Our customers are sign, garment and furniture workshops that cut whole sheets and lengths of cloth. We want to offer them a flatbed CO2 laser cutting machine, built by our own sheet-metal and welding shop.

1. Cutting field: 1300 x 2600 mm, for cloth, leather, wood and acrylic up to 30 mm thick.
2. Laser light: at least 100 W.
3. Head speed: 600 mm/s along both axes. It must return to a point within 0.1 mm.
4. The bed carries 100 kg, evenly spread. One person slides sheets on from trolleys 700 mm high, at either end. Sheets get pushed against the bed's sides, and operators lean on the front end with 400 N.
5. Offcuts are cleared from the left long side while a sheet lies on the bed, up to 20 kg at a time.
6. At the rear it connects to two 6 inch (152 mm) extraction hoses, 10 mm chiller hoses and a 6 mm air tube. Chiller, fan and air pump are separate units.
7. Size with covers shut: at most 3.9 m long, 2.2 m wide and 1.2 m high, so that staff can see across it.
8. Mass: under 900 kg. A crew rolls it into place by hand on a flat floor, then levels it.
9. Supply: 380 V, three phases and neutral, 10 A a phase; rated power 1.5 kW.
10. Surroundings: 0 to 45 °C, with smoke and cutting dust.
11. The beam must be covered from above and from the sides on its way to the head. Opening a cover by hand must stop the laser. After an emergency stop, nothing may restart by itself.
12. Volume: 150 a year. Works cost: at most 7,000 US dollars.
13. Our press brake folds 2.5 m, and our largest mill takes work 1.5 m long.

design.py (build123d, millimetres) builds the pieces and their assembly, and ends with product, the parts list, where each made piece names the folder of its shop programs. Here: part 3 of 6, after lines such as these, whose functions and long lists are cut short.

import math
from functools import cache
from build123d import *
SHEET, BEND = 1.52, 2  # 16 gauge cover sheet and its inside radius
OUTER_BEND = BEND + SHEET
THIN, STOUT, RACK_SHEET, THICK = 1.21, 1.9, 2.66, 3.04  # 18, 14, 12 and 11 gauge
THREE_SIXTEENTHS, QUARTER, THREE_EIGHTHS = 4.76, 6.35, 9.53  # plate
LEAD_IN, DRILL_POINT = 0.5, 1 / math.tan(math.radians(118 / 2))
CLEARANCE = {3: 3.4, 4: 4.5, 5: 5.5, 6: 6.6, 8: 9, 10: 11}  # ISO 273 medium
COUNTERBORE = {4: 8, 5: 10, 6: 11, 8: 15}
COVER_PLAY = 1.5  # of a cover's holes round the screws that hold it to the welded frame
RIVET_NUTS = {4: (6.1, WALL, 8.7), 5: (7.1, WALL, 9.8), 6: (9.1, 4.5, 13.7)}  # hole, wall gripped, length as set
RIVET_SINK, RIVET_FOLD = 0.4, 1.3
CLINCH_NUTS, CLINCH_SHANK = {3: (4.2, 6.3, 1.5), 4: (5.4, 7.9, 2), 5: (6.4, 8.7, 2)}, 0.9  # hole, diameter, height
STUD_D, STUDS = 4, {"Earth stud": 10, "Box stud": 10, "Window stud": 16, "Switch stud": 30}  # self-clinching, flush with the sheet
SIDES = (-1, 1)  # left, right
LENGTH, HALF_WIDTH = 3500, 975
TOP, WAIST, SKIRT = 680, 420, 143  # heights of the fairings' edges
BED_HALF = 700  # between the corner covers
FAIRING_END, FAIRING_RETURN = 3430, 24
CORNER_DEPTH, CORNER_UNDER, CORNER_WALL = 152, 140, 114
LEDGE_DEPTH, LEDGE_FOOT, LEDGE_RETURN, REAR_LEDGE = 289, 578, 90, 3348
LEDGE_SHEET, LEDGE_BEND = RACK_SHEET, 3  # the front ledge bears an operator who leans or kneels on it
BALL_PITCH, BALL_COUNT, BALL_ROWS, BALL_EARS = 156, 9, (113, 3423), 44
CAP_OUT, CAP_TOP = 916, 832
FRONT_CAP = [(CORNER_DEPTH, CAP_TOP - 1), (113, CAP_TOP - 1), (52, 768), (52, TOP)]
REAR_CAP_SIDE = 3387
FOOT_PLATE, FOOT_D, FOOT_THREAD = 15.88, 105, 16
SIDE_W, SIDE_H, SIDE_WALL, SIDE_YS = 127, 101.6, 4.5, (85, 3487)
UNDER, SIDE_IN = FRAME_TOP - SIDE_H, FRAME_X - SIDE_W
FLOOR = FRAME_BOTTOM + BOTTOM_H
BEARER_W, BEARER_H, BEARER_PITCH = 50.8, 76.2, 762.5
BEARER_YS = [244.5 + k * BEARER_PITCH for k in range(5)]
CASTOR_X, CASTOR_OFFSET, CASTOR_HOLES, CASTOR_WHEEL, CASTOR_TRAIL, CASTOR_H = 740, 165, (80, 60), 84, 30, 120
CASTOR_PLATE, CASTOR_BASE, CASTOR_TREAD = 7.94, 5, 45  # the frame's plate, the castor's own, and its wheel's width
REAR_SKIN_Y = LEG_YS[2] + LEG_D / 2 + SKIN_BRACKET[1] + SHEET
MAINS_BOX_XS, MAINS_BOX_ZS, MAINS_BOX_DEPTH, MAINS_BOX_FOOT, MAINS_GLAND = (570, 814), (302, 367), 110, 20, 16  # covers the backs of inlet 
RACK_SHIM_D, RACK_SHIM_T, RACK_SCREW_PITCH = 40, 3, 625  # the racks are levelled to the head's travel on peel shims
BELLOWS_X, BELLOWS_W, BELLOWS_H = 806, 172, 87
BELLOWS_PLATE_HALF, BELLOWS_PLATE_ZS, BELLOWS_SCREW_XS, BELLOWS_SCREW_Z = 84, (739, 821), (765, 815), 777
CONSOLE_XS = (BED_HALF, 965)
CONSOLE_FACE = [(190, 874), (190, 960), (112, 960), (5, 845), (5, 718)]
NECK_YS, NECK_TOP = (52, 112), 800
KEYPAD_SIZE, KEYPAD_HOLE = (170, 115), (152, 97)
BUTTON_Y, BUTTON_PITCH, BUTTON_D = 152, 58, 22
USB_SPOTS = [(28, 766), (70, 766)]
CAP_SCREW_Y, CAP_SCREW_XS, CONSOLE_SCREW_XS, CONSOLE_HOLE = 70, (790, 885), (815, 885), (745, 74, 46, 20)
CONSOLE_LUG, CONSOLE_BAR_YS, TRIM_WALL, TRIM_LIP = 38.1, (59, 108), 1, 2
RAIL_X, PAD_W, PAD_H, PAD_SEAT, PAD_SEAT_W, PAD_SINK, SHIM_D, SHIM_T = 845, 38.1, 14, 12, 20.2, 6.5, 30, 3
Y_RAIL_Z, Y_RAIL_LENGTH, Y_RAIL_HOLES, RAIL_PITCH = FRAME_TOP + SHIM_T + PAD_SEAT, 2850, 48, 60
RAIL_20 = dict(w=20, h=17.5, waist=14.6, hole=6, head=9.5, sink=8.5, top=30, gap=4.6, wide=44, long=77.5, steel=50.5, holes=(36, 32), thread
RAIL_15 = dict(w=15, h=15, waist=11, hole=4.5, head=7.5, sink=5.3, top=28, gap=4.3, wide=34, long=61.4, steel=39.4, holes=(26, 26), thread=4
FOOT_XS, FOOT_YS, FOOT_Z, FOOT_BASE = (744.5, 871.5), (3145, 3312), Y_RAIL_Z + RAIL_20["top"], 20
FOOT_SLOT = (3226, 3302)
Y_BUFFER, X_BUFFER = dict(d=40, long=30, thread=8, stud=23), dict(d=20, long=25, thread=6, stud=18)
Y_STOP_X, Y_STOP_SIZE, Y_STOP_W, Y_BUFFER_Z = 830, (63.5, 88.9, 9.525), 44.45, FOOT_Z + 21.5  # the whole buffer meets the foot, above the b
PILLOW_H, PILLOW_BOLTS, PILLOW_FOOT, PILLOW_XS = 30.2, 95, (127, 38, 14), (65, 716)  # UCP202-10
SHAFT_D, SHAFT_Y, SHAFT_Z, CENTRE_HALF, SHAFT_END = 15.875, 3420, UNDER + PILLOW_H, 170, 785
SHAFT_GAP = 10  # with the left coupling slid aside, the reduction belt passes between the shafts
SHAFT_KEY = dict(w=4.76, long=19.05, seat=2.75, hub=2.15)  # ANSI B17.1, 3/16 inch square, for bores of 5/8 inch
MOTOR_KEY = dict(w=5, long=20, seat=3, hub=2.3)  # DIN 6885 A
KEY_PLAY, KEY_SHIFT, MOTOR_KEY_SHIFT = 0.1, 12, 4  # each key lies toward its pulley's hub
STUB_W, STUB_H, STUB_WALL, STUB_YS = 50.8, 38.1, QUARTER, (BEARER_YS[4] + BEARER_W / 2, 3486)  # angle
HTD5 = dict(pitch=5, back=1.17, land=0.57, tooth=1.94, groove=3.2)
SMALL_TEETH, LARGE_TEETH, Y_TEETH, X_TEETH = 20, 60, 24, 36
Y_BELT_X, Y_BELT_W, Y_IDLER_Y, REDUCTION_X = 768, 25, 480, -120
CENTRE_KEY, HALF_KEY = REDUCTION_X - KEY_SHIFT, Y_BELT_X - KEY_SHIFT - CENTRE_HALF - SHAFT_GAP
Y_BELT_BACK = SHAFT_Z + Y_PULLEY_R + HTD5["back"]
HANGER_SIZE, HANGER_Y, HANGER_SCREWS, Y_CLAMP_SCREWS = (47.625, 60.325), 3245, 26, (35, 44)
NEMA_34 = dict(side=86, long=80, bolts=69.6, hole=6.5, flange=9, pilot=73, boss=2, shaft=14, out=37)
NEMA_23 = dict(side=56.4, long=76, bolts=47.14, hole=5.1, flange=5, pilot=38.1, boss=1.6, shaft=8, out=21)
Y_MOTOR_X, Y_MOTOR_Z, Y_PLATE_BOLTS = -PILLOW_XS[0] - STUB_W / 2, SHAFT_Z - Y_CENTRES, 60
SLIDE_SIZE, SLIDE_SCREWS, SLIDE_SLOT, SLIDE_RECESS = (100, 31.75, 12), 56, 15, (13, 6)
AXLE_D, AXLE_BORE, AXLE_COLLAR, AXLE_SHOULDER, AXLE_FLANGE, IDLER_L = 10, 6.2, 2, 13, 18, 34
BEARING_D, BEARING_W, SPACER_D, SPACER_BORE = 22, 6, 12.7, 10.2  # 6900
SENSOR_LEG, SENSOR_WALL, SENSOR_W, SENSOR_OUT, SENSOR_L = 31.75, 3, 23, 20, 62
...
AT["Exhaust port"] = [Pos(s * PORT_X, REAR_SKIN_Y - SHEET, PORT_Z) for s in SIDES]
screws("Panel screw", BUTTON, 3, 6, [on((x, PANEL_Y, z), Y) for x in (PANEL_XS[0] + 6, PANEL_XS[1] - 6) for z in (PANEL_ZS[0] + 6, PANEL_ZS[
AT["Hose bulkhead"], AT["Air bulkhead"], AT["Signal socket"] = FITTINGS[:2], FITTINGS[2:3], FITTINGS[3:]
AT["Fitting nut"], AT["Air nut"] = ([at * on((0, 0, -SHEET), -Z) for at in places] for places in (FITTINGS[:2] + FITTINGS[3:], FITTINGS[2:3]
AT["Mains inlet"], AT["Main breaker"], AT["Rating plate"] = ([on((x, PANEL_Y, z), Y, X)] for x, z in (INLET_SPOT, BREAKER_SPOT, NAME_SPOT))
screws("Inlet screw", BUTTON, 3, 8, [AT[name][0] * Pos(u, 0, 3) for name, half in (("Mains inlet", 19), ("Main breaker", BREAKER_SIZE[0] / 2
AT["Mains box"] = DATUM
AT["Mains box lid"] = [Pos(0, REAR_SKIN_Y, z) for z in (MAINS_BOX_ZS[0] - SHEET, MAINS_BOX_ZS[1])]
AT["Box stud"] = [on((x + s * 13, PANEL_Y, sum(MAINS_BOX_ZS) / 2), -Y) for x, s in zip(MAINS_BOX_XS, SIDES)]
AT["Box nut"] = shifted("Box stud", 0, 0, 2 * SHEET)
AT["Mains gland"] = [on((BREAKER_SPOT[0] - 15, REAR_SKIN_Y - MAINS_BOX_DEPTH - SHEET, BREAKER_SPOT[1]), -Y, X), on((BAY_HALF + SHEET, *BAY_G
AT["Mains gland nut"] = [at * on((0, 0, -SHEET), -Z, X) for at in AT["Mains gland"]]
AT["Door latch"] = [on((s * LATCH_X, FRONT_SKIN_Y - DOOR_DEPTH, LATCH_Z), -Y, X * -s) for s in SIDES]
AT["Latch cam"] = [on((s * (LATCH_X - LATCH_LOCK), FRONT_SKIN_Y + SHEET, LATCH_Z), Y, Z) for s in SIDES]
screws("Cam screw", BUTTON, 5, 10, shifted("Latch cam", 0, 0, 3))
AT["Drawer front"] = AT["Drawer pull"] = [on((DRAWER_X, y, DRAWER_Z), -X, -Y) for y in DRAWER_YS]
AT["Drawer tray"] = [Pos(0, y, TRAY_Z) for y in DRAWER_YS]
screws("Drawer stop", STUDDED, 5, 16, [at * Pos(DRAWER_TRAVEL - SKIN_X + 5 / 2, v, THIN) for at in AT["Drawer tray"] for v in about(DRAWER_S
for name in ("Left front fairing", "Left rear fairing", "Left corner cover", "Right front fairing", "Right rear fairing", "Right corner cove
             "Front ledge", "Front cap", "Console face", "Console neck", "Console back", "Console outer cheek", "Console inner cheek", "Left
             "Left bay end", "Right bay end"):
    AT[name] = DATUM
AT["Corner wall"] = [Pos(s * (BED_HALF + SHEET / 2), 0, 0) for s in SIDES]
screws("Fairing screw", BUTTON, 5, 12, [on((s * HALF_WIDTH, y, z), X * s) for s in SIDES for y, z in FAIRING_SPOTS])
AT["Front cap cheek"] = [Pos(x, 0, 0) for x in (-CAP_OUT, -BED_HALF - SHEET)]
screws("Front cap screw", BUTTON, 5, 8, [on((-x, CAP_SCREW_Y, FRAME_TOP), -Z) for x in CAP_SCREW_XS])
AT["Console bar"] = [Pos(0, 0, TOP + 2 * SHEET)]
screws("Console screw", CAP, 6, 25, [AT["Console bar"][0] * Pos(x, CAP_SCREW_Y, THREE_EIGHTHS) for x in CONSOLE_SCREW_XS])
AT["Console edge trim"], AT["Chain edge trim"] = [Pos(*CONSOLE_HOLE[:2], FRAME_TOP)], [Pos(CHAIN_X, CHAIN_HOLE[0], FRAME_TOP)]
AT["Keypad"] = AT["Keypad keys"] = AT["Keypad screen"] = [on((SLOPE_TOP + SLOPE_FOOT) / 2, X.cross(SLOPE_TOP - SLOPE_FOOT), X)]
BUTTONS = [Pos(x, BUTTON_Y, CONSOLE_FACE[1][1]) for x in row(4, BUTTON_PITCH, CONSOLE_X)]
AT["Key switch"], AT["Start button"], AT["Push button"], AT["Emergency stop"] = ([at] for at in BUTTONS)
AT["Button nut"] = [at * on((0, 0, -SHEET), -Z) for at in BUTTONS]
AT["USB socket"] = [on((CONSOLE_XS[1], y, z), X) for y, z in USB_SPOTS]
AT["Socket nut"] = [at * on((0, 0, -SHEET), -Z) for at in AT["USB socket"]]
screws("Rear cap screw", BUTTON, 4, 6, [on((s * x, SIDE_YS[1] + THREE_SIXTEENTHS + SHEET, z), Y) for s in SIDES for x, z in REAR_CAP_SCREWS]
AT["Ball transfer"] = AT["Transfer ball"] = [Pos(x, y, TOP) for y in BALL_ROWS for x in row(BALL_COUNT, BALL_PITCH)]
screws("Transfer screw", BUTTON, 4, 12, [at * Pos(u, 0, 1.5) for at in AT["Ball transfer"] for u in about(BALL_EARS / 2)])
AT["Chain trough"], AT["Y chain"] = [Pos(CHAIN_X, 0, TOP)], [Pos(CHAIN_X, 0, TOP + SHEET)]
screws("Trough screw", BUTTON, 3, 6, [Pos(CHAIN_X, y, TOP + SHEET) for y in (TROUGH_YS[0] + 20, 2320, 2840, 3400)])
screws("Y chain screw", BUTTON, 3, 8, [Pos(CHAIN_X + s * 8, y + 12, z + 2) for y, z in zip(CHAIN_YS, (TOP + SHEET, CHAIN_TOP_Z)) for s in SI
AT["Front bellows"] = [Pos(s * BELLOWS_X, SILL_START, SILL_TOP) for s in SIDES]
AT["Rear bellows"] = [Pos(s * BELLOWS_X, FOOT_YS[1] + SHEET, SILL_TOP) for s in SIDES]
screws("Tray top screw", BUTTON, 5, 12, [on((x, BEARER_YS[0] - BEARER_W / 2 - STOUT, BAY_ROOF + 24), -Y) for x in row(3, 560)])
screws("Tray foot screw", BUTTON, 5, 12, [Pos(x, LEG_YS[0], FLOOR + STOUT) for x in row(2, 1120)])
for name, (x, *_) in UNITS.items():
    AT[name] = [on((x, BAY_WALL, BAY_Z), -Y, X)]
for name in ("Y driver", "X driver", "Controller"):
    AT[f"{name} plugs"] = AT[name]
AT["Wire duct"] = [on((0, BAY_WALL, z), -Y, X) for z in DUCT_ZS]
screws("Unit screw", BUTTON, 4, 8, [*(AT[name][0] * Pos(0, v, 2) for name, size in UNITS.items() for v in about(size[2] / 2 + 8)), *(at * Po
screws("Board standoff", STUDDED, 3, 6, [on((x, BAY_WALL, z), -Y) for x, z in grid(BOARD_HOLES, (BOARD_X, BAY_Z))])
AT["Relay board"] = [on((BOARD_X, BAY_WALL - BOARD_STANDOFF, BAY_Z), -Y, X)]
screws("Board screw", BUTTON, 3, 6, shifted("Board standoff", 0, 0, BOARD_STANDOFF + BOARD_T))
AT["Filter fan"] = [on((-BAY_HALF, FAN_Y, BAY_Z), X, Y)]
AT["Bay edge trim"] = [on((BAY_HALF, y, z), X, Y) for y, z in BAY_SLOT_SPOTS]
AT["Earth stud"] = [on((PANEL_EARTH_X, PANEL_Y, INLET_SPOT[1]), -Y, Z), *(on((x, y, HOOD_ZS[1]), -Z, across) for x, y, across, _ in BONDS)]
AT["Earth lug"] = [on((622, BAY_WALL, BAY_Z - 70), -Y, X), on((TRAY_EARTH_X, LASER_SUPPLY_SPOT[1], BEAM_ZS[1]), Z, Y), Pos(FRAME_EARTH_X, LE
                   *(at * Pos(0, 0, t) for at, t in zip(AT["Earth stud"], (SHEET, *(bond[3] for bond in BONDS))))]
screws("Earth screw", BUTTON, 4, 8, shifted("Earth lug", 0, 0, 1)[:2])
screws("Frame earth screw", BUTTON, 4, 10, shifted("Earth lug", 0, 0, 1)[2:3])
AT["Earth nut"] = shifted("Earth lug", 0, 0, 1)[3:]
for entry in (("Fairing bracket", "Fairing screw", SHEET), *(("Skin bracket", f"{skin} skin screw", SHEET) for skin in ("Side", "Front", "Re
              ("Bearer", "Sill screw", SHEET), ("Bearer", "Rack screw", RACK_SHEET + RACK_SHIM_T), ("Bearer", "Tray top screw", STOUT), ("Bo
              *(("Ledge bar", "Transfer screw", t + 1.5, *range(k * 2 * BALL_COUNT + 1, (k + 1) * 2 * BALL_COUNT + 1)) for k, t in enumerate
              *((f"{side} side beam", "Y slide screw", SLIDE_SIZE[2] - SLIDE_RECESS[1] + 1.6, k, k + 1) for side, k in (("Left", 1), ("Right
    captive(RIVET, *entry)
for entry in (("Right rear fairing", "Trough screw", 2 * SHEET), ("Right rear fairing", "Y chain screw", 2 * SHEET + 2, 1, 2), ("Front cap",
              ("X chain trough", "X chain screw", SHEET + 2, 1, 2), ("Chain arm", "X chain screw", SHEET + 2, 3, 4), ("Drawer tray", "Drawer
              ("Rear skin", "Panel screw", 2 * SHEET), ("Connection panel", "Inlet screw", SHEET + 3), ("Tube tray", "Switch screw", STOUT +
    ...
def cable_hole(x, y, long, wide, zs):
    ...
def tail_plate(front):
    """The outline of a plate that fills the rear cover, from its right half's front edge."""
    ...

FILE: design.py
def make_rear_cover_floor():
    x = HALF_WIDTH - FAIRING_RETURN - 1
    with BuildPart() as floor:
        pull(tail_plate([(x, REAR_SKIN_Y + 2), (x, FAIRING_END)]), "z", (WAIST, WAIST + SHEET))
    return floor.part


def make_front_ledge():
    with BuildPart() as ledge:
        pull(folded([(LEDGE_DEPTH, TOP - 20), (LEDGE_DEPTH, TOP), (0, TOP), (0, LEDGE_FOOT), (LEDGE_RETURN, LEDGE_FOOT)], LEDGE_SHEET, LEDGE_BEND), "x", about(BED_HALF - 1))
        screw_holes(ledge, "Front ledge", wide=["Transfer screw"])
    return ledge.part


def make_front_cap():
    with BuildPart() as cap:
        pull(folded([*FRONT_CAP, (CAP_SCREW_Y + 14, TOP)]), "x", (SHEET - CAP_OUT, -BED_HALF - SHEET))
        nut_holes(cap, "Front cap")
    return cap.part


@cache
def make_front_cap_cheek():
    with BuildPart() as cheek:
        pull(outline([FRONT_CAP[0], *((*p, OUTER_BEND) for p in FRONT_CAP[1:]), (CORNER_DEPTH, TOP)]), "x", (0, SHEET))
    return cheek.part


def rear_cap(name, side):
    y, high = SIDE_YS[1] + THREE_SIXTEENTHS + SHEET, CAP_TOP - OUTER_BEND
    xs = (side * (BED_HALF + OUTER_BEND), side * (CAP_OUT - OUTER_BEND))
    with BuildPart() as cap:
        block(xs, (y - SHEET, y), (TOP, high))
        flange((xs[0] + side / 2, y, high), (xs[1] - side / 2, y, high), Z, -Y, y - REAR_LEDGE)
        for x, way in zip(xs, (-side, side)):
            flange((x, y, TOP), (x, y, high - 0.5), X * way, -Y, y - REAR_CAP_SIDE)
        screw_holes(cap, name, clear=["Rear cap screw"])
    return cap.part


def make_left_rear_cap():
    return rear_cap("Left rear cap", -1)


def make_right_rear_cap():
    return rear_cap("Right rear cap", 1)


def make_chain_trough():
    with BuildPart() as trough:
        pull(folded([(-TROUGH_HALF, TROUGH_H), (-TROUGH_HALF, 0), (TROUGH_HALF, 0), (TROUGH_HALF, TROUGH_H)]), "y", TROUGH_YS)
        cable_hole(0, *CHAIN_HOLE, (0, SHEET))
        pull([slot(seat.position.X, seat.position.Y, 6, CLEARANCE[3], upright=True) for seat in screw_seats(trough.part, "Chain trough", "Trough screw")], "z", (0, SHEET), CUT)
        screw_holes(trough, "Chain trough", clear=["Y chain screw"])
    return trough.part


# Console


def make_console_face():
    with BuildPart() as face:
        pull(folded(CONSOLE_FACE), "x", (CONSOLE_XS[0] + SHEET, CONSOLE_XS[1] - SHEET))
        with Locations(AT["Keypad"][0]):
            Box(*KEYPAD_HOLE, 4 * SHEET, mode=CUT)
        with Locations(*BUTTONS):
            Hole(BUTTON_D / 2 + 0.15, 2 * SHEET)  # IEC 60947-5-1, 22 mm
    return face.part


def make_console_neck():
    y, z = CONSOLE_FACE[-1]
    with BuildPart() as neck:
        pull(folded([(y + SHEET, z), (NECK_YS[0], z), (NECK_YS[0], TOP), (NECK_YS[1] - 4, TOP)]), "x", (CONSOLE_XS[0] + SHEET, CONSOLE_XS[1] - SHEET))
        pull(slot(*CONSOLE_HOLE), "z", (TOP, TOP + SHEET), CUT)
        screw_holes(neck, "Console neck", wide=["Console screw"])
    return neck.part


def make_console_back():
    y, z = CONSOLE_FACE[0]
    with BuildPart() as back:
        pull(folded([(NECK_YS[0] + 6, TOP + SHEET), (NECK_YS[1], TOP + SHEET), (NECK_YS[1], NECK_TOP), (y - 1, z - 2)]), "x", (CONSOLE_XS[0] + 2, CONSOLE_XS[1] - 2))
        pull(slot(*CONSOLE_HOLE), "z", (TOP + SHEET, TOP + 2 * SHEET), CUT)
        screw_holes(back, "Console back", wide=["Console screw"])
    return back.part


def make_console_bar():
    (x, y, long, wide), (front, rear), (left, right) = CONSOLE_HOLE, CONSOLE_BAR_YS, (CONSOLE_XS[0] + 4, CONSOLE_XS[1] - 4)
    (a, b), deep = about(long / 2 + TRIM_LIP + 1, x), y + wide / 2 + TRIM_LIP + 1
    with BuildPart() as bar:  # clamps the console's foot to the frame
        pull(outline([(left, front), (a, front), (a, deep, 6), (b, deep, 6), (b, front), (right, front), (right, rear), (left, rear)]), "z", (0, THREE_EIGHTHS))
        screw_holes(bar, "Console bar", clear=["Console screw"])
    return bar.part


def console_cheek(x, sockets):
    front, *_, chin = CONSOLE_FACE
    with BuildPart() as cheek:
        pull(outline([front, *((*p, OUTER_BEND) for p in CONSOLE_FACE[1:-1]), chin, (NECK_YS[0], chin[1], BEND), (NECK_YS[0], TOP), (NECK_YS[1], TOP), (NECK_YS[1], NECK_TOP, BEND)]), "x", (x, x + SHEET))
        for y, z in sockets:
            rod(12.2, (x, y, z), X, SHEET, CUT)
    return cheek.part


def make_console_inner_cheek():
    return console_cheek(CONSOLE_XS[0], [])


def make_console_outer_cheek():
    return console_cheek(CONSOLE_XS[1] - SHEET, USB_SPOTS)


BAY_REAR, BAY_STEP = BAY_WALL + STOUT, BEARER_YS[0] - BEARER_W / 2
BAY_SECTION = [(BAY_FRONT, FLOOR), (BAY_REAR, FLOOR), (BAY_REAR, BAY_ROOF), (BAY_STEP, BAY_ROOF), (BAY_STEP, BAY_TOP + STOUT), (BAY_FRONT, BAY_TOP + STOUT)]


def make_electrics_tray():
    with BuildPart() as tray:  # with its two ends, the front skin and the door it shuts the electrics in
        pull(folded(BAY_SECTION, STOUT), "x", about(BAY_HALF))
        screw_holes(tray, "Electrics tray", wide=["Tray top screw", "Tray foot screw"])
        nut_holes(tray, "Electrics tray")
    return tray.part


def bay_end(side, openings):
    xs, radii = (side * BAY_HALF, side * (BAY_HALF + SHEET)), (0, BEND + STOUT, BEND + STOUT, BEND, BEND + STOUT, 0)
    with BuildPart() as end:
        pull(outline([(*corner, r) for corner, r in zip(BAY_SECTION, radii)]), "x", xs)
        pull(openings, "x", xs, CUT)
        if side > 0:
            rod(MAINS_GLAND + 0.2, (BAY_HALF, *BAY_GLAND_SPOT), X, SHEET, CUT)
    return end.part


def make_left_bay_end():
    return bay_end(-1, [oblong(about(FAN_HOLE / 2, FAN_Y), about(FAN_HOLE / 2, BAY_Z))])


def make_right_bay_end():
    vents = [slot(y, z, *BAY_VENT, upright=True) for y in row(BAY_VENT_COUNT, BAY_VENT_PITCH, FAN_Y) for z in about(BAY_VENT[0] / 2 + 5, BAY_Z)]
    return bay_end(1, vents + [slot(*spot, *BAY_SLOT) for spot in BAY_SLOT_SPOTS])


def make_relay_board():
    with BuildPart() as board:
        pull(oblong(about(BOARD_SIZE[0] / 2), about(BOARD_SIZE[1] / 2)), "z", (0, BOARD_T))
        with Locations(*grid(BOARD_HOLES)):
            Hole(1.6)
    return board.part


# Drives


def keyway(d, z, key):
    pull(slot(0, z, key["long"] + KEY_PLAY, key["w"], upright=True), "x", (d / 2 - key["seat"], d), CUT)


def make_centre_shaft():
    with BuildPart() as shaft:
        Cylinder(SHAFT_D / 2, 2 * CENTRE_HALF)
        chamfer(shaft.edges().filter_by(GeomType.CIRCLE), LEAD_IN)
        keyway(SHAFT_D, CENTRE_KEY, SHAFT_KEY)
    return shaft.part


@cache
def make_half_shaft():
    with BuildPart() as shaft:
        Cylinder(SHAFT_D / 2, SHAFT_END - CENTRE_HALF - SHAFT_GAP, align=UPWARD)
        chamfer(shaft.edges().filter_by(GeomType.CIRCLE), LEAD_IN)
        keyway(SHAFT_D, HALF_KEY, SHAFT_KEY)
    return shaft.part


def make_y_motor_plate():
    bolts = UNDER - STUB_H / 2 - Y_MOTOR_Z
    with BuildPart() as plate:
        pull(oblong((-50, bolts + 16), about(46), 6), "z", (0, QUARTER))
        Hole(NEMA_34["pilot"] / 2 + 0.2)
        for v in about(Y_PLATE_BOLTS / 2):
            pull(slot(bolts, v, 17, CLEARANCE[8]), "z", (0, QUARTER), CUT)  # the plate slides to tighten the belt
        screw_holes(plate, "Y motor plate", tap=["Y motor screw"])
    return plate.part


def make_x_motor_plate():
    with BuildPart() as plate:
        pull(oblong((-32, 74), about(49), 6), "z", (0, QUARTER))
        Hole(NEMA_23["pilot"] / 2 + 0.2)
        for x, y in STANDOFF_SPOTS:
            pull(slot(x - X_MOTOR_X, y - X_BELT_Y, 11, CLEARANCE[5]), "z", (0, QUARTER), CUT)  # the plate slides to tighten the belt
        screw_holes(plate, "X motor plate", tap=["X motor screw"])
    return plate.part


@cache
def make_idler_slide():
    long, wide, thick = SLIDE_SIZE
    with BuildPart() as slide:
        block(about(long / 2), about(wide / 2), (0, thick))
        Hole(SCREWS["Axle screw"][1] / 2)
        for u in about(SLIDE_SCREWS / 2):
            pull(slot(u, 0, SLIDE_SLOT, CLEARANCE[6]), "z", (0, thick), CUT)
            pull(slot(u, 0, SLIDE_SLOT + SLIDE_RECESS[0] - CLEARANCE[6], SLIDE_RECESS[0]), "z", (thick - SLIDE_RECESS[1], thick), CUT)
        screw_holes(slide, "Idler slide", tap=["Jack screw"])
    return slide.part


@cache
def make_axle():
    r, end = AXLE_D / 2, AXLE_COLLAR + IDLER_L - 0.3
    with BuildPart() as axle:  # short of the upper bearing, so that its screw clamps both inner rings and the flange
        turned([(AXLE_BORE / 2, 0), (AXLE_FLANGE / 2, 0), (AXLE_FLANGE / 2, 1), (AXLE_SHOULDER / 2, 1), (AXLE_SHOULDER / 2, AXLE_COLLAR), (r, AXLE_COLLAR), (r, end - LEAD_IN), (r - LEAD_IN, end), (AXLE_BORE / 2, end)])
    return axle.part


@cache
def make_y_stop():
    with BuildPart() as stop:
        pull(angle_section(*Y_STOP_SIZE), "y", about(Y_STOP_W / 2))
        screw_holes(stop, "Y stop", clear=["Y stop screw"], tap=["Y buffer"])
    return stop.part


@cache
def make_x_stop():
    with BuildPart() as stop:
        pull(angle_section(STOP_LEG, STOP_LEG, STOP_WALL), "y", about(STOP_W / 2))
        screw_holes(stop, "X stop", clear=["X stop screw"], tap=["X buffer"])
    return stop.part


@cache
def make_sensor_bracket():
    leg, wall = SENSOR_LEG, SENSOR_WALL
    with BuildPart() as angle:
        pull(outline([(0, 0), (0, -leg), (wall, -leg), (wall, -wall), (leg, -wall), (leg, 0)]), "y", about(SENSOR_W / 2))
        rod(12.2, (SENSOR_OUT, 0, 0), -Z, wall, CUT)
        screw_holes(angle, "Sensor bracket", clear=["Sensor bracket screw"])
    return angle.part


# Gantry


def gantry_foot(name, side):
    y, high = sum(FOOT_YS) / 2, BEAM_ZS[0] - FOOT_Z
    xs = [side * (x - RAIL_X) for x in FOOT_XS]
    with BuildPart() as foot:
        block(xs, [v - y for v in FOOT_YS], (0, high))
        block(xs, [v - y for v in FOOT_SLOT], (FOOT_BASE, high), CUT)
        screw_holes(foot, name, sunk=["Y block screw"], clear=["Hanger screw"], tap=["Rear plate screw"], blind=["Beam screw", "Front plate screw"])
        with Locations((side * (BEAM_DOWEL[0] - RAIL_X), BEAM_DOWEL[1] - y, high)):
            add(dowel_hole(DOWEL_D, 12), mode=CUT)
    return foot.part


def make_left_gantry_foot():
    return gantry_foot("Left gantry foot", -1)


def make_right_gantry_foot():
    return gantry_foot("Right gantry foot", 1)


@cache
def make_belt_hanger():
    with BuildPart() as hanger:
        block(about(HANGER_SIZE[0] / 2), about(HANGER_SIZE[1] / 2), (0, FOOT_Z - Y_BELT_BACK))
        screw_holes(hanger, "Belt hanger", blind=["Hanger screw", "Y clamp screw"])
    return hanger.part


@cache
def make_bellows_plate():
    (low, high), room = BELLOWS_PLATE_ZS, Y_BUFFER["d"] / 2 + 3
    with BuildPart() as plate:  # takes the whole end frame of a bellows; the buffer passes its notch
        pull(oblong(about(BELLOWS_PLATE_HALF), (low, high), 3), "y", about(SHEET / 2))
        pull(oblong(about(room, Y_STOP_X - BELLOWS_X), about(room, Y_BUFFER_Z), 5), "y", about(SHEET / 2), CUT)
        screw_holes(plate, "Bellows plate", clear=["Front plate screw"])
    return plate.part


def make_gantry_beam():
    y, z, wide, high = sum(BEAM_YS) / 2, sum(BEAM_ZS) / 2, BEAM_YS[1] - BEAM_YS[0], BEAM_ZS[1] - BEAM_ZS[0]
    with BuildPart() as beam:
        pull(oblong(about(wide / 2), about(high / 2), BEAM_CORNER), "x", about(BEAM_HALF))
        pull(oblong(about(wide / 2 - BEAM_WALL), about(high / 2 - BEAM_WALL)), "x", about(BEAM_HALF), CUT)
        pull(slot(0, X_RAIL_Y - y, X_RAIL_LENGTH + SEAT_W, SEAT_W), "z", (X_RAIL_Z - z, high / 2), CUT)  # rail seat
        for s in SIDES:  # screws and their keys pass the opposite wall
            for u, v in BEAM_SCREWS:
                rod(COUNTERBORE[8], (s * u, v - y, 0), Z, high, CUT)
            for u in about(COVER_POST_SCREWS / 2, COVER_POST_SPOT[0]):
                rod(COUNTERBORE[6], (s * u, COVER_POST_SPOT[1] - y, 0), -Z, high, CUT)
        rod(DOWEL_D, (BEAM_DOWEL[0], BEAM_DOWEL[1] - y, 0), -Z, high, CUT)
        pull(slot(-BEAM_DOWEL[0], BEAM_DOWEL[1] - y, *DOWEL_SLOT), "z", (0, -high), CUT)
        for x in BEAM_PORT_XS:
            rod(BEAM_PORT_D, (x, wide / 2, BEAM_PORT_Z - z), -Y, BEAM_WALL, CUT)
        screw_holes(beam, "Gantry beam", clear=["Beam screw", "Cover post screw"],
                    tap=["X rail screw", "X stop screw", "X slide screw", "Deck screw", "Tube tray screw", "Chain bracket screw", "Sensor bracket screw", "Chain standoff", "Lip screw"])
    return beam.part


@cache
def make_cover_post():
    with BuildPart() as post:
        block(about(COVER_POST[0] / 2), about(COVER_POST[1] / 2), (0, REST_Z - BEAM_ZS[1]))
        screw_holes(post, "Cover post", blind=["Cover post screw", "Rest screw"])
    return post.part


def deck(name, side, tapped):
    (inner, outer), (front, rear) = DECK_XS, DECK_YS
    with BuildPart() as plate:
        pull(outline([(side * inner, front, 5), (side * (outer - DECK_CORNER), front), (side * outer, front + DECK_CORNER), (side * outer, rear), (side * inner, rear, 5)]), "z", (0, THREE_EIGHTHS))
        if side > 0:
            cable_hole(CHAIN_X, *DECK_HOLE, (0, THREE_EIGHTHS))  # hoses and cables rise here
        else:
            with Locations(*[(at.position.X, at.position.Y) for at in AT["Mirror dowel"]]):
                Hole(POST_DOWEL_D / 2)
        screw_holes(plate, name, clear=["Deck screw"], tap=["Tray end screw", tapped])
    return plate.part


def make_left_deck():
    return deck("Left deck", -1, "Post screw")


def make_right_deck():
    return deck("Right deck", 1, "Motor standoff")

def make_tube_tray():
    edge, deep = BEND + STOUT, TUBE_TRAY_REAR - BEAM_YS[1]
    with BuildPart() as tray:
        block(about(TUBE_TRAY_HALF), (edge, deep - edge), (-STOUT, 0))
        flange((-BED_HALF, edge, 0), (BED_HALF, edge, 0), -Y, -Z, 34, STOUT)
        flange((-TUBE_TRAY_HALF, deep - edge, 0), (TUBE_TRAY_HALF, deep - edge, 0), Y, -Z, 17, STOUT)
        rod(GLAND_THREAD + 0.2, (TRAY_HOLE[0], TRAY_HOLE[1] - BEAM_YS[1], 0), -Z, STOUT, CUT)  # for the home switch's lead
        screw_holes(tray, "Tube tray", clear=["Tube tray screw", "Tray end screw"])
        nut_holes(tray, "Tube tray")
    return tray.part


def make_chain_bracket():
    with BuildPart() as bracket:
        pull(folded([(0, 56), (0, -THICK), (CHAIN_YS[1] + 24 - BEAM_YS[1], -THICK)], THICK, 3), "x", about(CHAIN_W / 2 - 2))
        screw_holes(bracket, "Chain bracket", clear=["Chain bracket screw"], tap=["Y chain screw"])
    return bracket.part


# Head and optics


def make_carriage():
    rear = X_BELT_BACK - HEAD_Y
    with BuildPart() as carriage:
        block(about(CARRIAGE_HALF), (-CARRIAGE_FRONT, rear), (0, CARRIAGE_T))
        block(about(CARRIAGE_HALF), (rear - RIB_T, rear), (-RIB_H, 0))  # backs the belt
        Hole(MIRROR_BORE / 2)
        with Locations(AIR_HOLE[:2]):
            Hole(AIR_HOLE[2] / 2)  # air tube and pointer lead
        screw_holes(carriage, "Carriage", sunk=["X block screw"], clear=["Sleeve screw"], blind=["X clamp screw"])
        with Locations(*screw_seats(carriage.part, "Carriage", "Chain arm screw")):
            Hole(SCREWS["Chain arm screw"][1] / 2, 3 * CARRIAGE_T)
    return carriage.part


def make_x_chain_trough():
    with BuildPart() as trough:
        pull(folded([(-X_TROUGH_HALF, X_TROUGH_H), (-X_TROUGH_HALF, 0), (X_TROUGH_HALF, 0), (X_TROUGH_HALF, X_TROUGH_H)]), "x", X_TROUGH_XS)
        screw_holes(trough, "X chain trough", clear=["X trough screw"])
        nut_holes(trough, "X chain trough")
    return trough.part


def make_chain_arm():
    rise = X_CHAIN_Z + 2 * X_CHAIN_R - SHEET - CARRIAGE_Z - CARRIAGE_T
    with BuildPart() as arm:
        pull(folded([(X_RAIL_Y - 9, 0), (X_BELT_BACK - 6, 0), (X_BELT_BACK - 6, rise), (X_CHAIN_Y + 10, rise)]), "x", about(14))
        screw_holes(arm, "Chain arm", clear=["Chain arm screw"])
        nut_holes(arm, "Chain arm")
    return arm.part


@cache
def make_mirror_block():
    (low, high), slant = MIRROR_BLOCK, -(CELL_LIP + CELL_GAP) * math.sqrt(2)
    with BuildPart() as prism:
        pull(outline([(low, low), (high, low), (high, slant - high), (slant - high, high), (low, high)]), "y", about(MIRROR_BLOCK_W / 2))
        rod(MIRROR_BORE, (low, 0, 0), X, high - low, CUT)
        rod(MIRROR_BORE, (0, 0, low), Z, high - low, CUT)
        screw_holes(prism, "Mirror block", blind=["Spring screw", "Sleeve screw"])
        rod(CLEARANCE[6], (MIRROR_BOLT, -MIRROR_BLOCK_W / 2, MIRROR_BOLT), Y, MIRROR_BLOCK_W, CUT)
        with Locations(*[POST_TOP * on((POST_DOWEL_BACK, v, 0), -Z) for v in about(POST_DOWEL_PITCH / 2)]):
            add(dowel_hole(POST_DOWEL_D, 8, beyond=0), mode=CUT)
    return prism.part


def collar(outer, bore, length):
    with BuildPart() as ring:
        Cylinder(outer / 2, length, align=UPWARD)
        Hole(bore / 2)
    return ring.part


@cache
def make_bearing_spacer():
    return collar(SPACER_D, SPACER_BORE, IDLER_L - 2 * BEARING_W)


@cache
def make_mirror_post():
    with BuildPart() as post:
        block((POST_BACK, POST_BACK + POST_SIZE[0]), about(POST_SIZE[1] / 2), (0, POST_H))
        with Locations(*[(POST_DOWEL_BACK, v) for v in about(POST_DOWEL_PITCH / 2)]):
            Hole(POST_DOWEL_D / 2)
        with Locations((math.hypot(MIRROR_BOLT, MIRROR_BOLT), 0)):
            Hole(CLEARANCE[6] / 2)
    return post.part


@cache
def make_mirror_cell():
    seat, thread, land = (MIRROR_D + OPTIC_PLAY) / 2, CELL_THREAD / 2, CELL_LIP + SEAT_LAND
    with BuildPart() as cell:  # M27 x 1 inside
        turned([(CELL_APERTURE / 2, 0), (CELL_D / 2, 0), (CELL_D / 2, CELL_T), (thread, CELL_T), (thread, land), (seat, land), (seat, CELL_LIP), (CELL_APERTURE / 2, CELL_LIP)])
        with PolarLocations(CELL_CIRCLE, 3, ADJUSTER_ANGLES[0]):
            Hole(2)  # M4 x 0.5
        with PolarLocations(CELL_CIRCLE, 3, SPRING_ANGLES[0]):
            Hole(CLEARANCE[3] / 2)
    return cell.part


def threaded_ring(thread, bore, z):
    with BuildPart() as ring:
        Cylinder(thread / 2, RING_T, align=UPWARD)
        chamfer(ring.edges().filter_by(GeomType.CIRCLE), LEAD_IN)
        Hole(bore / 2)
        block(about(thread), about(RING_SLOT[0] / 2), about(RING_SLOT[1], z), CUT)  # for the ring spanner
    return ring.part


@cache
def make_mirror_ring():
    return threaded_ring(CELL_THREAD, RING_BORE, RING_T)


def make_lens_ring():
    return threaded_ring(BARREL_THREAD, BARREL_BORE, 0)


@cache
def make_mirror_spring():
    return collar(SPRING_D, SPRING_D - 2 * SPRING_WIRE, SPRING_L)


def make_barrel_sleeve():
    r, neck = BARREL_D / 2, SLEEVE_L - SLEEVE_FLANGE[1]
    with BuildPart() as sleeve:
        turned([(r + LEAD_IN, 0), (SLEEVE_D / 2, 0), (SLEEVE_D / 2, neck), (SLEEVE_FLANGE[0] / 2, neck), (SLEEVE_FLANGE[0] / 2, SLEEVE_L), (r, SLEEVE_L), (r, LEAD_IN)])
        rod(4, (0, 0, SLEEVE_L - THUMB_DOWN), -Y, SLEEVE_D, CUT)  # M4 for the thumb screw
        screw_holes(sleeve, "Barrel sleeve", clear=["Sleeve screw"])
    return sleeve.part


def make_lens_barrel():
    r, seat, thread = (BARREL_D - BARREL_PLAY) / 2, LENS_Z + LENS_T - BARREL_Z, BARREL_THREAD / 2
    lens = (LENS_D + OPTIC_PLAY) / 2
    with BuildPart() as barrel:  # M22 x 1 inside
        turned([(thread, 0), (r, 0), (r, BARREL_L - LEAD_IN), (r - LEAD_IN, BARREL_L), (BARREL_BORE / 2, BARREL_L), (BARREL_BORE / 2, seat), (lens, seat), (lens, seat - SEAT_LAND), (thread, seat - SEAT_LAND)])
        pull(slot(0, FOCUS_SLOT_Z, FOCUS_SLOT_L, FOCUS_SLOT_W, upright=True), "y", (-BARREL_D, FOCUS_SLOT_DEPTH - BARREL_D / 2), CUT)
    return barrel.part


def make_nozzle():
    r, thread, relief, end = BARREL_D / 2, BARREL_THREAD / 2, NOZZLE_L + NOZZLE_RELIEF, NOZZLE_L + NOZZLE_SPIGOT
    (tip, cone), (chamber, floor), (throat, low) = NOZZLE_CONE, NOZZLE_CHAMBER, NOZZLE_THROAT
    hold, runout = SHIELD_THREAD / 2, SHIELD_SEAT - NOZZLE_RELIEF
    with BuildPart() as nozzle:  # M22 x 1 outside, and M24 x 1 for the guard
        turned([(NOZZLE_BORE / 2, 0), (tip / 2, 0), (hold, cone), (hold, runout), (hold - 1, runout), (hold - 1, SHIELD_SEAT), (r, SHIELD_SEAT), (r, NOZZLE_L), (thread - 1, NOZZLE_L), (thread - 1, relief), (thread, relief), (thread, end - LEAD_IN), (thread - LEAD_IN, end),
                (chamber / 2, end), (chamber / 2, floor), (throat / 2, floor - (chamber - throat) / 2 * DRILL_POINT), (throat / 2, low), (NOZZLE_BORE / 2, low - (throat - NOZZLE_BORE) / 2 * DRILL_POINT)])
        rod(5, (0, 0, AIR_PORT), Y, r, CUT)  # M5 for the air elbow
    return nozzle.part


def make_nozzle_guard():
    r, rim, bore = SHIELD_D / 2, SHIELD_GAP - NOZZLE_GAP, SHIELD_THREAD / 2
    inner, roof = r - SHIELD_WALL, SHIELD_SEAT - SHIELD_ROOF
    with BuildPart() as cup:  # M24 x 1 inside
        turned([(inner, rim), (r, rim), (r, SHIELD_SEAT), (bore, SHIELD_SEAT), (bore, roof), (inner, roof)])
    return cup.part


# Gantry covers

HOOD_BACK = [(HOOD_YS[1], HOOD_ZS[0]), (HOOD_YS[1], HOOD_ZS[1] - REAR_CHAMFER), (HOOD_YS[1] - REAR_CHAMFER, HOOD_ZS[1])]


def end_wall(name, side):
    plan = [(HOOD_HALF, HOOD_YS[0]), (COVER_X, HOOD_YS[0], COVER_R - SHEET), (COVER_X, HOOD_YS[1])]
    view = [HOOD_BACK[0], *((*p, OUTER_BEND) for p in HOOD_BACK[1:]), (HOOD_YS[0], HOOD_ZS[1]), (HOOD_YS[0], HOOD_ZS[0]),
            (COVER_LIP_YS[0], HOOD_ZS[0]), (COVER_LIP_YS[0], COVER_LIP_Z), (COVER_LIP_YS[1], COVER_LIP_Z), (COVER_LIP_YS[1], HOOD_ZS[0])]
    (low, high), (under, over) = (HATCH_ZS[0] + HATCH_LAP, HATCH_ZS[1] - HATCH_LAP), (HATCH_SCREW_ZS[0] + 12, HATCH_SCREW_ZS[1] - 12)
    corner, ear, end = HOOD_YS[0] + COVER_R, HATCH_END - HATCH_EAR, HATCH_END - 6
    with BuildPart() as wall:
        pull(folded([(side * x, *rest) for x, *rest in plan][::side]), "z", (COVER_LIP_Z, HOOD_ZS[1]))
        pull(outline(view), "x", (0, side * LENGTH), Mode.INTERSECT)
        # The opening under the hatch runs round the front corner, and bares the knobs of both mirrors
        pull(oblong((side * (HATCH_START + HATCH_EAR), side * LENGTH), (low, high), 8), "y", (HOOD_YS[0], corner), CUT)
        pull(outline([(corner, low), (ear, low, 8), (ear, under, 4), (end, under, 4), (end, over, 4), (ear, over, 4), (ear, high, 8), (corner, high)]), "x", (side * (COVER_X - SHEET), side * COVER_X), CUT)
        stud_holes(wall, name, "Switch stud")
        nut_holes(wall, name)
    return wall.part


def make_left_end_wall():
    return end_wall("Left end wall", -1)


def make_right_end_wall():
    return end_wall("Right end wall", 1)


def end_roof(name, side):
    xs, front = (side * HOOD_HALF, side * (COVER_X - SHEET)), HOOD_YS[0] + SHEET
    with BuildPart() as roof:
        pull(folded([*HOOD_BACK, (front, HOOD_ZS[1])]), "x", xs)
        pull(outline([(xs[0], front), (xs[1], front, COVER_R - SHEET), (xs[1], LENGTH), (xs[0], LENGTH)]), "z", HOOD_ZS, Mode.INTERSECT)
        screw_holes(roof, name, wide=["End cover screw"])
        stud_holes(roof, name, "Earth stud")
    return roof.part


def make_left_end_roof():
    return end_roof("Left end roof", -1)


def make_right_end_roof():
    return end_roof("Right end roof", 1)


def lip_cheek(name, thick, *screws):
    with BuildPart() as cheek:
        block(about(LIP_MIDDLE - COVER_LIP_X), about(thick / 2), (0, HOOD_ZS[0] - COVER_LIP_Z))
        screw_holes(cheek, name, wide=screws)
    return cheek.part


@cache
def make_lip_cheek():
    return lip_cheek("Lip cheek", THICK, "Lip screw")  # holds the end cover to the beam's front


def make_rear_lip_cheek():
    return lip_cheek("Rear lip cheek", SHEET)


@cache
def make_hood_rest():
    with BuildPart() as rest:  # carries the spine, an end cover and the shut hoods; it is tapped for either end
        block(about(REST_W / 2), REST_YS, (0, REST_T))
        screw_holes(rest, "Hood rest", sunk=["Rest screw"], tap=["Spine screw", "End cover screw"])
    return rest.part


@cache
def make_mirror_hatch():
    x, y = COVER_X + THIN, HOOD_YS[0] - THIN
    with BuildPart() as hatch:  # laid on the wall instead of let into it
        pull(folded([(HATCH_START, y), (x, y, COVER_R), (x, HATCH_END)], THIN), "z", about((HATCH_ZS[1] - HATCH_ZS[0]) / 2))
        screw_holes(hatch, "Mirror hatch", clear=["Hatch screw"])
    return hatch.part


def make_spine():
    ys, z, half = (HINGE_YS[0] + 1 + OUTER_BEND, HINGE_YS[1] - 1 - OUTER_BEND), HOOD_ZS[1], COVER_POST_SPOT[0] - REST_W / 2 - 2
    with BuildPart() as spine:
        block(about(HOOD_HALF), ys, (z - SHEET, z))
        for y, way in zip(ys, SIDES):
            flange((-half, y, z), (half, y, z), Y * way, -Z, 35)
        screw_holes(spine, "Spine", wide=["Spine screw"], clear=["Spine hinge screw"])
        stud_holes(spine, "Spine", "Earth stud")
    return spine.part


@cache
def make_hinge_plate():
    with BuildPart() as plate:
        block(about(HINGE_PLATE_W / 2), about(HINGE_L / 2), (-QUARTER, 0))
        screw_holes(plate, "Hinge plate", tap=["Spine hinge screw"])
    return plate.part


def make_front_hood():
    y, z = HOOD_YS[0], HOOD_ZS[1]
    with BuildPart() as hood:
        pull(folded([(HINGE_YS[0] - 1, z), (y + FRONT_CHAMFER, z), (y, z - FRONT_CHAMFER), (y, BAND_FOOT)], HOOD_SHEETS[0]), "x", about(HOOD_HALF - 1.5))
        screw_holes(hood, "Front hood", clear=["Hood hinge screw"])
        stud_holes(hood, "Front hood", "Window stud", "Earth stud")
    return hood.part


def make_window():
    y = HOOD_YS[0] + SHEET + TAPE_T
    with BuildPart() as window:
        pull(oblong(about(HOOD_HALF - 3), (HOOD_ZS[0], BAND_FOOT + WINDOW_LAP), 2), "y", (y, y + WINDOW_T))
        stud_holes(window, "Window", "Window stud", d=WINDOW_HOLE)
    return window.part


def window_band(name, thick):
    with BuildPart() as band:
        block(about(HOOD_HALF - 25), about(TAPE_W / 2), (0, thick))
        stud_holes(band, name, "Window stud", d=STUD_D + COVER_PLAY)
    return band.part


def make_window_strip():
    return window_band("Window strip", STOUT)


def make_rear_hood():
    half = VENT_SIZE / 2
    vent = [(half, half), (0, half), (0, 0), (-half, 0), (-half, -half), (half, -half)]
    with BuildPart() as hood:
        pull(folded([*HOOD_BACK, (HINGE_YS[1] + 1, HOOD_ZS[1])], HOOD_SHEETS[1]), "x", about(HOOD_HALF - 1.5))
        vents = [outline([(x + turn * u, VENT_Z + turn * v) for u, v in vent]) for x, turn in zip(row(VENT_COUNT, VENT_PITCH), SIDES * VENT_COUNT)]
        pull(vents, "y", (HOOD_YS[1] - HOOD_SHEETS[1], HOOD_YS[1]), CUT)
        screw_holes(hood, "Rear hood", clear=["Hood hinge screw"])
        stud_holes(hood, "Rear hood", "Earth stud")
    return hood.part


# Standard parts

HEADS = {CAP: {3: (5.5, 3), 4: (7, 4), 5: (8.5, 5), 6: (10, 6), 8: (13, 8), 10: (16, 10)}, BUTTON: {3: (5.7, 1.65), 4: (7.6, 2.2), 5: (9.5, 2.75), 6: (10.5, 3.3)}, HEX: {8: (13, 5.3)}, SUNK: {6: (12, 3)}}
SOCKETS = {CAP: {3: 2.5, 4: 3, 5: 4, 6: 5, 8: 6, 10: 8}, BUTTON: {3: 2, 4: 2.5, 5: 3, 6: 4}, SUNK: {6: 4}, GRUB: {3: 1.5, 5: 2.5, 6: 3}}
NUTS = {"Foot lock nut": ("ISO4035 M16", 16, 24, 8), "Pillow nut": ("ISO4032 M10", 10, 16, 8.4), "Plate nut": ("ISO4032 M8", 8, 13, 6.8),
        **{f"{place} nut": ("ISO10511 M4", STUD_D, 7, 5) for place in ("Earth", "Box", "Window", "Switch stud")},
        "Switch nut": ("ISO4035 M12x1", 12, 18, 6), "Mains gland nut": ("nylon lock nut M16 x 1.5", MAINS_GLAND, 22, 5),
        "Socket nut": ("ISO4035 M12x1", 12, 18, 6), "Fitting nut": ("ISO4035 M16x1.5", 16, 24, 8), "Air nut": ("panel nut M14 x 1", 14, 17, 4), "Button nut": ("panel nut M22 x 1", BUTTON_D, 27, 4), "Gland nut": ("nylon lock nut M12 x 1.5", GLAND_THREAD, 18, 5)}
WASHERS = {"Pillow washer": ("ISO7089 M10", 10.5, 20, 2), "Plate washer": ("ISO7089 M8", 8.4, 16, 1.6), "Slide washer": ("ISO7089 M6", 6.4, 12, 1.6), "Axle washer": ("ISO7089 M6", 6.4, 12, 1.6)}


@cache
def screw_shape(standard, d, length):
    r, (across, high) = d / 2, HEADS.get(standard, {}).get(d, (d, 0))
    tip, top = [(0, -length), (r - 0.1 * d, -length), (r, 0.1 * d - length)], 0 if standard in (SUNK, GRUB) else high
    with BuildPart() as screw:
        if standard == CAP:
            turned(tip + [(r, 0), (across / 2, 0), (across / 2, 0.9 * high), (across / 2 - 0.1 * high, high), (0, high)])
        elif standard == BUTTON:
            turned(tip + [(r, 0), (across / 2, 0), (across / 2, 0.2 * high), (0.36 * across, high, 0.8 * high), (0, high)])
        elif standard == SUNK:
            turned(tip + [(r, -high), (across / 2, 0), (0, 0)])
        else:
            turned(tip + [(r, 0), (0, 0)])
        if standard == HEX:
            pull(hexagon(across), "z", (0, high))
        else:
            pull(hexagon(SOCKETS[standard][d]), "z", (top - 0.45 * d, top), CUT)
    return screw.part


def make_screw(name):
    return screw_shape(*SCREWS[name])


@cache
def make_nut(name):
    _, d, flats, high = NUTS[name]
    with BuildPart() as nut:
        pull(hexagon(flats), "z", (0, high))
        Hole(d / 2)
    return nut.part


@cache
def make_washer(name):
    _, bore, outer, thick = WASHERS[name]
    return collar(outer, bore, thick)


def standoff(name, flats, length, deep):
    _, d, stud = SCREWS[name]
    with BuildPart() as post:
        pull(hexagon(flats), "z", (0, length))
        rod(d, ORIGIN, -Z, stud)
        rod(d, (0, 0, length), -Z, deep, CUT)
    return post.part


@cache
def make_motor_standoff():
    return standoff("Motor standoff", 8, STANDOFF_L, 12)


@cache
def make_chain_standoff():
    return standoff("Chain standoff", 8, X_TROUGH_LIFT, 12)


@cache
def make_board_standoff():
    return standoff("Board standoff", 5.5, BOARD_STANDOFF, 6)


@cache
def make_captive_nut(name):
    kind, d = CAPTIVE_NUTS[name]
    with BuildPart() as nut:
        if kind == RIVET:  # as set, with its fold behind the wall
            hole, wall, length = RIVET_NUTS[d]
            r, fold = hole / 2, wall + RIVET_FOLD
            turned([(d / 2 + 0.3, 0), (r + RIVET_SINK, 0), (r, -RIVET_SINK), (r, -wall), (1.35 * r, -wall), (1.35 * r, -fold), (r - 0.1, -fold), (r - 0.1, -length), (d / 2, -length), (d / 2, -fold), (d / 2 + 0.3, -fold)])
        else:
            hole, across, high = CLINCH_NUTS[d]
            turned([(d / 2, -CLINCH_SHANK), (hole / 2, -CLINCH_SHANK), (hole / 2, 0), (across / 2, 0), (across / 2, high), (d / 2, high)])
    return nut.part


@cache
def make_stud(name):
    r, long = STUD_D / 2, STUDS[name]
    with BuildPart() as stud:
        turned([(0, 0), (r, 0), (r, long - LEAD_IN), (r - LEAD_IN, long), (0, long)])
    return stud.part


@cache
def make_pad_shim():
    return collar(SHIM_D, CLEARANCE[6], SHIM_T)


@cache
def make_rack_shim():
    return collar(RACK_SHIM_D, CLEARANCE[5], RACK_SHIM_T)


def edge_trim(across, along, radius, thick):
    """A channel strip that lines a hole through sheets of that thickness."""
    ring = lambda by: oblong(about(across / 2 + by), about(along / 2 + by), radius + by)
    with BuildPart() as trim:
        pull(ring(0), "z", (0, thick))
        for zs in ((-TRIM_WALL, 0), (thick, thick + TRIM_WALL)):
            pull(ring(TRIM_LIP), "z", zs)
        pull(ring(-TRIM_WALL), "z", (-TRIM_WALL, thick + TRIM_WALL), CUT)
    return trim.part


def make_console_edge_trim():
    return edge_trim(*CONSOLE_HOLE[2:], CONSOLE_HOLE[3] / 2, 3 * SHEET)


def make_chain_edge_trim():
    return edge_trim(CHAIN_HOLE[2], CHAIN_HOLE[1], CABLE_HOLE_R, 2 * SHEET)


@cache
def make_bay_edge_trim():
    return edge_trim(*BAY_SLOT, BAY_SLOT[1] / 2, SHEET)


def dowel(d, long):
    r, lead = d / 2, d / 10
    with BuildPart() as pin:
        turned([(0, 0), (r - lead, 0), (r, lead), (r, long - lead), (r - lead, long), (0, long)])
    return pin.part


@cache
def make_beam_dowel():
    return dowel(DOWEL_D, 16)


@cache
def make_mirror_dowel():
    return dowel(POST_DOWEL_D, POST_DOWEL_L)


def parallel_key(size):
    with BuildPart() as key:
        pull(slot(0, 0, size["long"], size["w"], upright=True), "x", (0, size["w"]))
    return key.part


@cache
def make_shaft_key():
    return parallel_key(SHAFT_KEY)


def make_motor_key():
    return parallel_key(MOTOR_KEY)


@cache
def make_bearing_inner_ring():
    return collar(13.8, AXLE_D, BEARING_W)


@cache
def make_bearing_outer_ring():
    return collar(BEARING_D, 13.9, BEARING_W)


def rubber_buffer(size):
    r, stud = size["d"] / 2, size["thread"] / 2
    with BuildPart() as buffer:
        turned([(0, -size["stud"]), (stud, -size["stud"]), (stud, 0), (r, 0), (r, size["long"], 2), (0, size["long"])])
    return buffer.part


@cache
def make_y_buffer():
    return rubber_buffer(Y_BUFFER)


@cache
def make_x_buffer():
    return rubber_buffer(X_BUFFER)


# Bought units: feet and castors


@cache
def make_foot_base():
    with BuildPart() as base:
        turned([(0, 0), (FOOT_D / 2, 0), (FOOT_D / 2, 10, 5), (18, 27, 4), (8, 27), (8, 15), (0, 15)])
    return base.part


@cache
def make_foot_stud():
    with BuildPart() as stud:
        rod(FOOT_THREAD, (0, 0, 15), Z, 105)
        pull(hexagon(24), "z", (37, 48))
    return stud.part


CASTOR_TURN, CASTOR_AXLE = Rot(0, 0, -45), Vector(CASTOR_TRAIL, 0, CASTOR_WHEEL / 2 - CASTOR_H)


@cache
def make_castor():
    half = CASTOR_TREAD / 2 + 2
    with BuildPart() as fork:
        rod(64, (0, 0, -CASTOR_BASE), -Z, 16 - CASTOR_BASE)
        for s in SIDES:
            pull(outline([(-24, -16), (24, -16), (CASTOR_AXLE.X + 16, CASTOR_AXLE.Z - 12, 10), (CASTOR_AXLE.X - 14, CASTOR_AXLE.Z - 12, 10), (-24, -40, 10)]), "y", (s * half, s * (half + 5)))
        rod(12, CASTOR_AXLE - Y * (half + 8), Y, 2 * half + 16)
        pull(folded([(10, -34), (60, -34), (88, -25)], 3), "y", about(half))  # brake pedal
    with BuildPart() as castor:
        pull(oblong(about(50), about(42.5), 8), "z", (-CASTOR_BASE, 0))
        screw_holes(castor, "Castor", clear=["Castor bolt"])
        with Locations(CASTOR_TURN):
            add(fork.part)
    return castor.part


@cache
def make_castor_wheel():
    with BuildPart() as wheel:
        with Locations(CASTOR_TURN * on(CASTOR_AXLE, Y)):
            Cylinder(CASTOR_WHEEL / 2, CASTOR_TREAD)
            fillet(wheel.edges().filter_by(GeomType.CIRCLE), 6)
            Cylinder(6.1, CASTOR_TREAD, mode=CUT)
    return wheel.part

@cache
def make_ball_transfer():
    with BuildPart() as cup:
        pull(oblong(about(BALL_EARS / 2 + 6), about(17), 16), "z", (0, 1.5))
        turned([(0, 1.5), (16, 1.5), (16, 7, 3), (8.5, 16), (0, 16)])
        with Locations((0, 0, 13.5)):
            Sphere(8, mode=CUT)
        screw_holes(cup, "Ball transfer", clear=["Transfer screw"])
    return cup.part


@cache
def make_transfer_ball():
    with BuildPart() as ball:
        with Locations((0, 0, 13.5)):
            Sphere(7.94)
    return ball.part


# Bought units: guides and drives


def rail_section(size, play):
    w, n, h = size["w"] / 2 + play, size["waist"] / 2 + play, size["h"]
    half = [(w, -play), (w, 0.45 * h), (n, 0.58 * h), (n, 0.68 * h), (w, 0.8 * h), (w, h + play)]
    return outline(half + [(-u, v) for u, v in half[::-1]])


def rail(size, length, holes):
    with BuildPart() as bar:
        pull(rail_section(size, 0), "x", about(length / 2))
        with Locations(*[(u, 0, size["h"]) for u in row(holes, RAIL_PITCH)]):
            CounterBoreHole(size["hole"] / 2, size["head"] / 2, size["sink"], size["h"] + 1)
    return bar.part


def rail_block(size):
    with BuildPart() as carriage:
        block(about(size["steel"] / 2), about(size["wide"] / 2), (size["gap"], size["top"]))
        block(about(size["long"] / 2), about(size["wide"] / 2 - 0.6), (size["gap"], size["top"] - 1.2))  # end caps and wipers
        pull(rail_section(size, 0.1), "x", about(size["long"]), CUT)
        for u, v in grid(size["holes"]):
            rod(size["thread"], (u, v, size["top"]), -Z, size["deep"], CUT)
    return carriage.part


@cache
def make_y_rail():
    return rail(RAIL_20, Y_RAIL_LENGTH, Y_RAIL_HOLES)


@cache
def make_y_block():
    return rail_block(RAIL_20)


def make_x_rail():
    return rail(RAIL_15, X_RAIL_LENGTH, X_RAIL_HOLES)


def make_x_block():
    return rail_block(RAIL_15)


@cache
def make_pillow_block():
    long, wide, thick = PILLOW_FOOT
    with BuildPart() as housing:  # with its outer ring
        pull(oblong(about(long / 2), about(wide / 2), 10), "y", (-PILLOW_H, thick - PILLOW_H))
        pull(outline([(-34, thick - PILLOW_H), (34, thick - PILLOW_H), (30, 31, 29), (-30, 31, 29)]), "z", about(11))
        Hole(14.15)
        for s in SIDES:
            rod(42, (0, 0, s * 8.5), Z * s, 2.5, CUT)
            pull(slot(s * PILLOW_BOLTS / 2, 0, 18, 13), "y", (-PILLOW_H, thick - PILLOW_H), CUT)
    return housing.part


@cache
def make_pillow_block_ring():
    with BuildPart() as ring:
        rod(28.2, (0, 0, -12.7), Z, 31)
        Hole(SHAFT_D / 2)
        rod(6, (0, 0, 14.5), Y, 15, CUT)
    return ring.part


@cache
def make_coupling():
    with BuildPart() as coupling:
        Cylinder(20, 60)
        Hole(SHAFT_D / 2)
        for s in SIDES:
            block((0, 20), about(0.75), (s * 12, s * 30), CUT)  # the slits that its screws draw shut
            rod(8, (14, 20, s * 21), -Y, 12, CUT)
    return coupling.part


def toothed_wheel(belt, teeth, width, z):
    """Teeth for a belt of that width between two flanges, about the height z."""
    r, half = teeth * belt["pitch"] / math.tau - belt["land"], width / 2 + 1
    mouth, edges = math.degrees(math.asin(belt["groove"] / 2 / r)), []
    at = lambda radius, angle: Vector(radius, 0).rotate(Axis.Z, angle)
    for a in (360 * k / teeth for k in range(teeth)):
        edges.append(Edge.make_three_point_arc(at(r, a - mouth), at(r - belt["tooth"] - 0.2, a), at(r, a + mouth)))
        edges.append(Edge.make_three_point_arc(at(r, a + mouth), at(r, a + 180 / teeth), at(r, a + 360 / teeth - mouth)))
    pull(Face(Wire(edges)), "z", about(half, z))
    for s in SIDES:
        rod(2 * r + 5, (0, 0, z + s * half), Z * s, 1.5)


def keyed_pulley(teeth, width, hub, bore, key, set_screw):
    with BuildPart() as pulley:
        toothed_wheel(HTD5, teeth, width, 0)
        rod(hub, (0, 0, -width / 2 - 2.5), -Z, 8.5)
        Hole(bore / 2)
        block((0, bore / 2 + key["hub"]), about(key["w"] / 2), about(2 * width), CUT)
        rod(5, (0, 0, -width / 2 - 7), set_screw, hub, CUT)
    return pulley.part


@cache
def make_y_drive_pulley():
    return keyed_pulley(Y_TEETH, Y_BELT_W, 30, SHAFT_D, SHAFT_KEY, -Y)


def make_y_large_pulley():
    return keyed_pulley(LARGE_TEETH, 15, 36, SHAFT_D, SHAFT_KEY, -Y)


def make_y_motor_pulley():
    return keyed_pulley(SMALL_TEETH, 15, 26, NEMA_34["shaft"], MOTOR_KEY, Y)
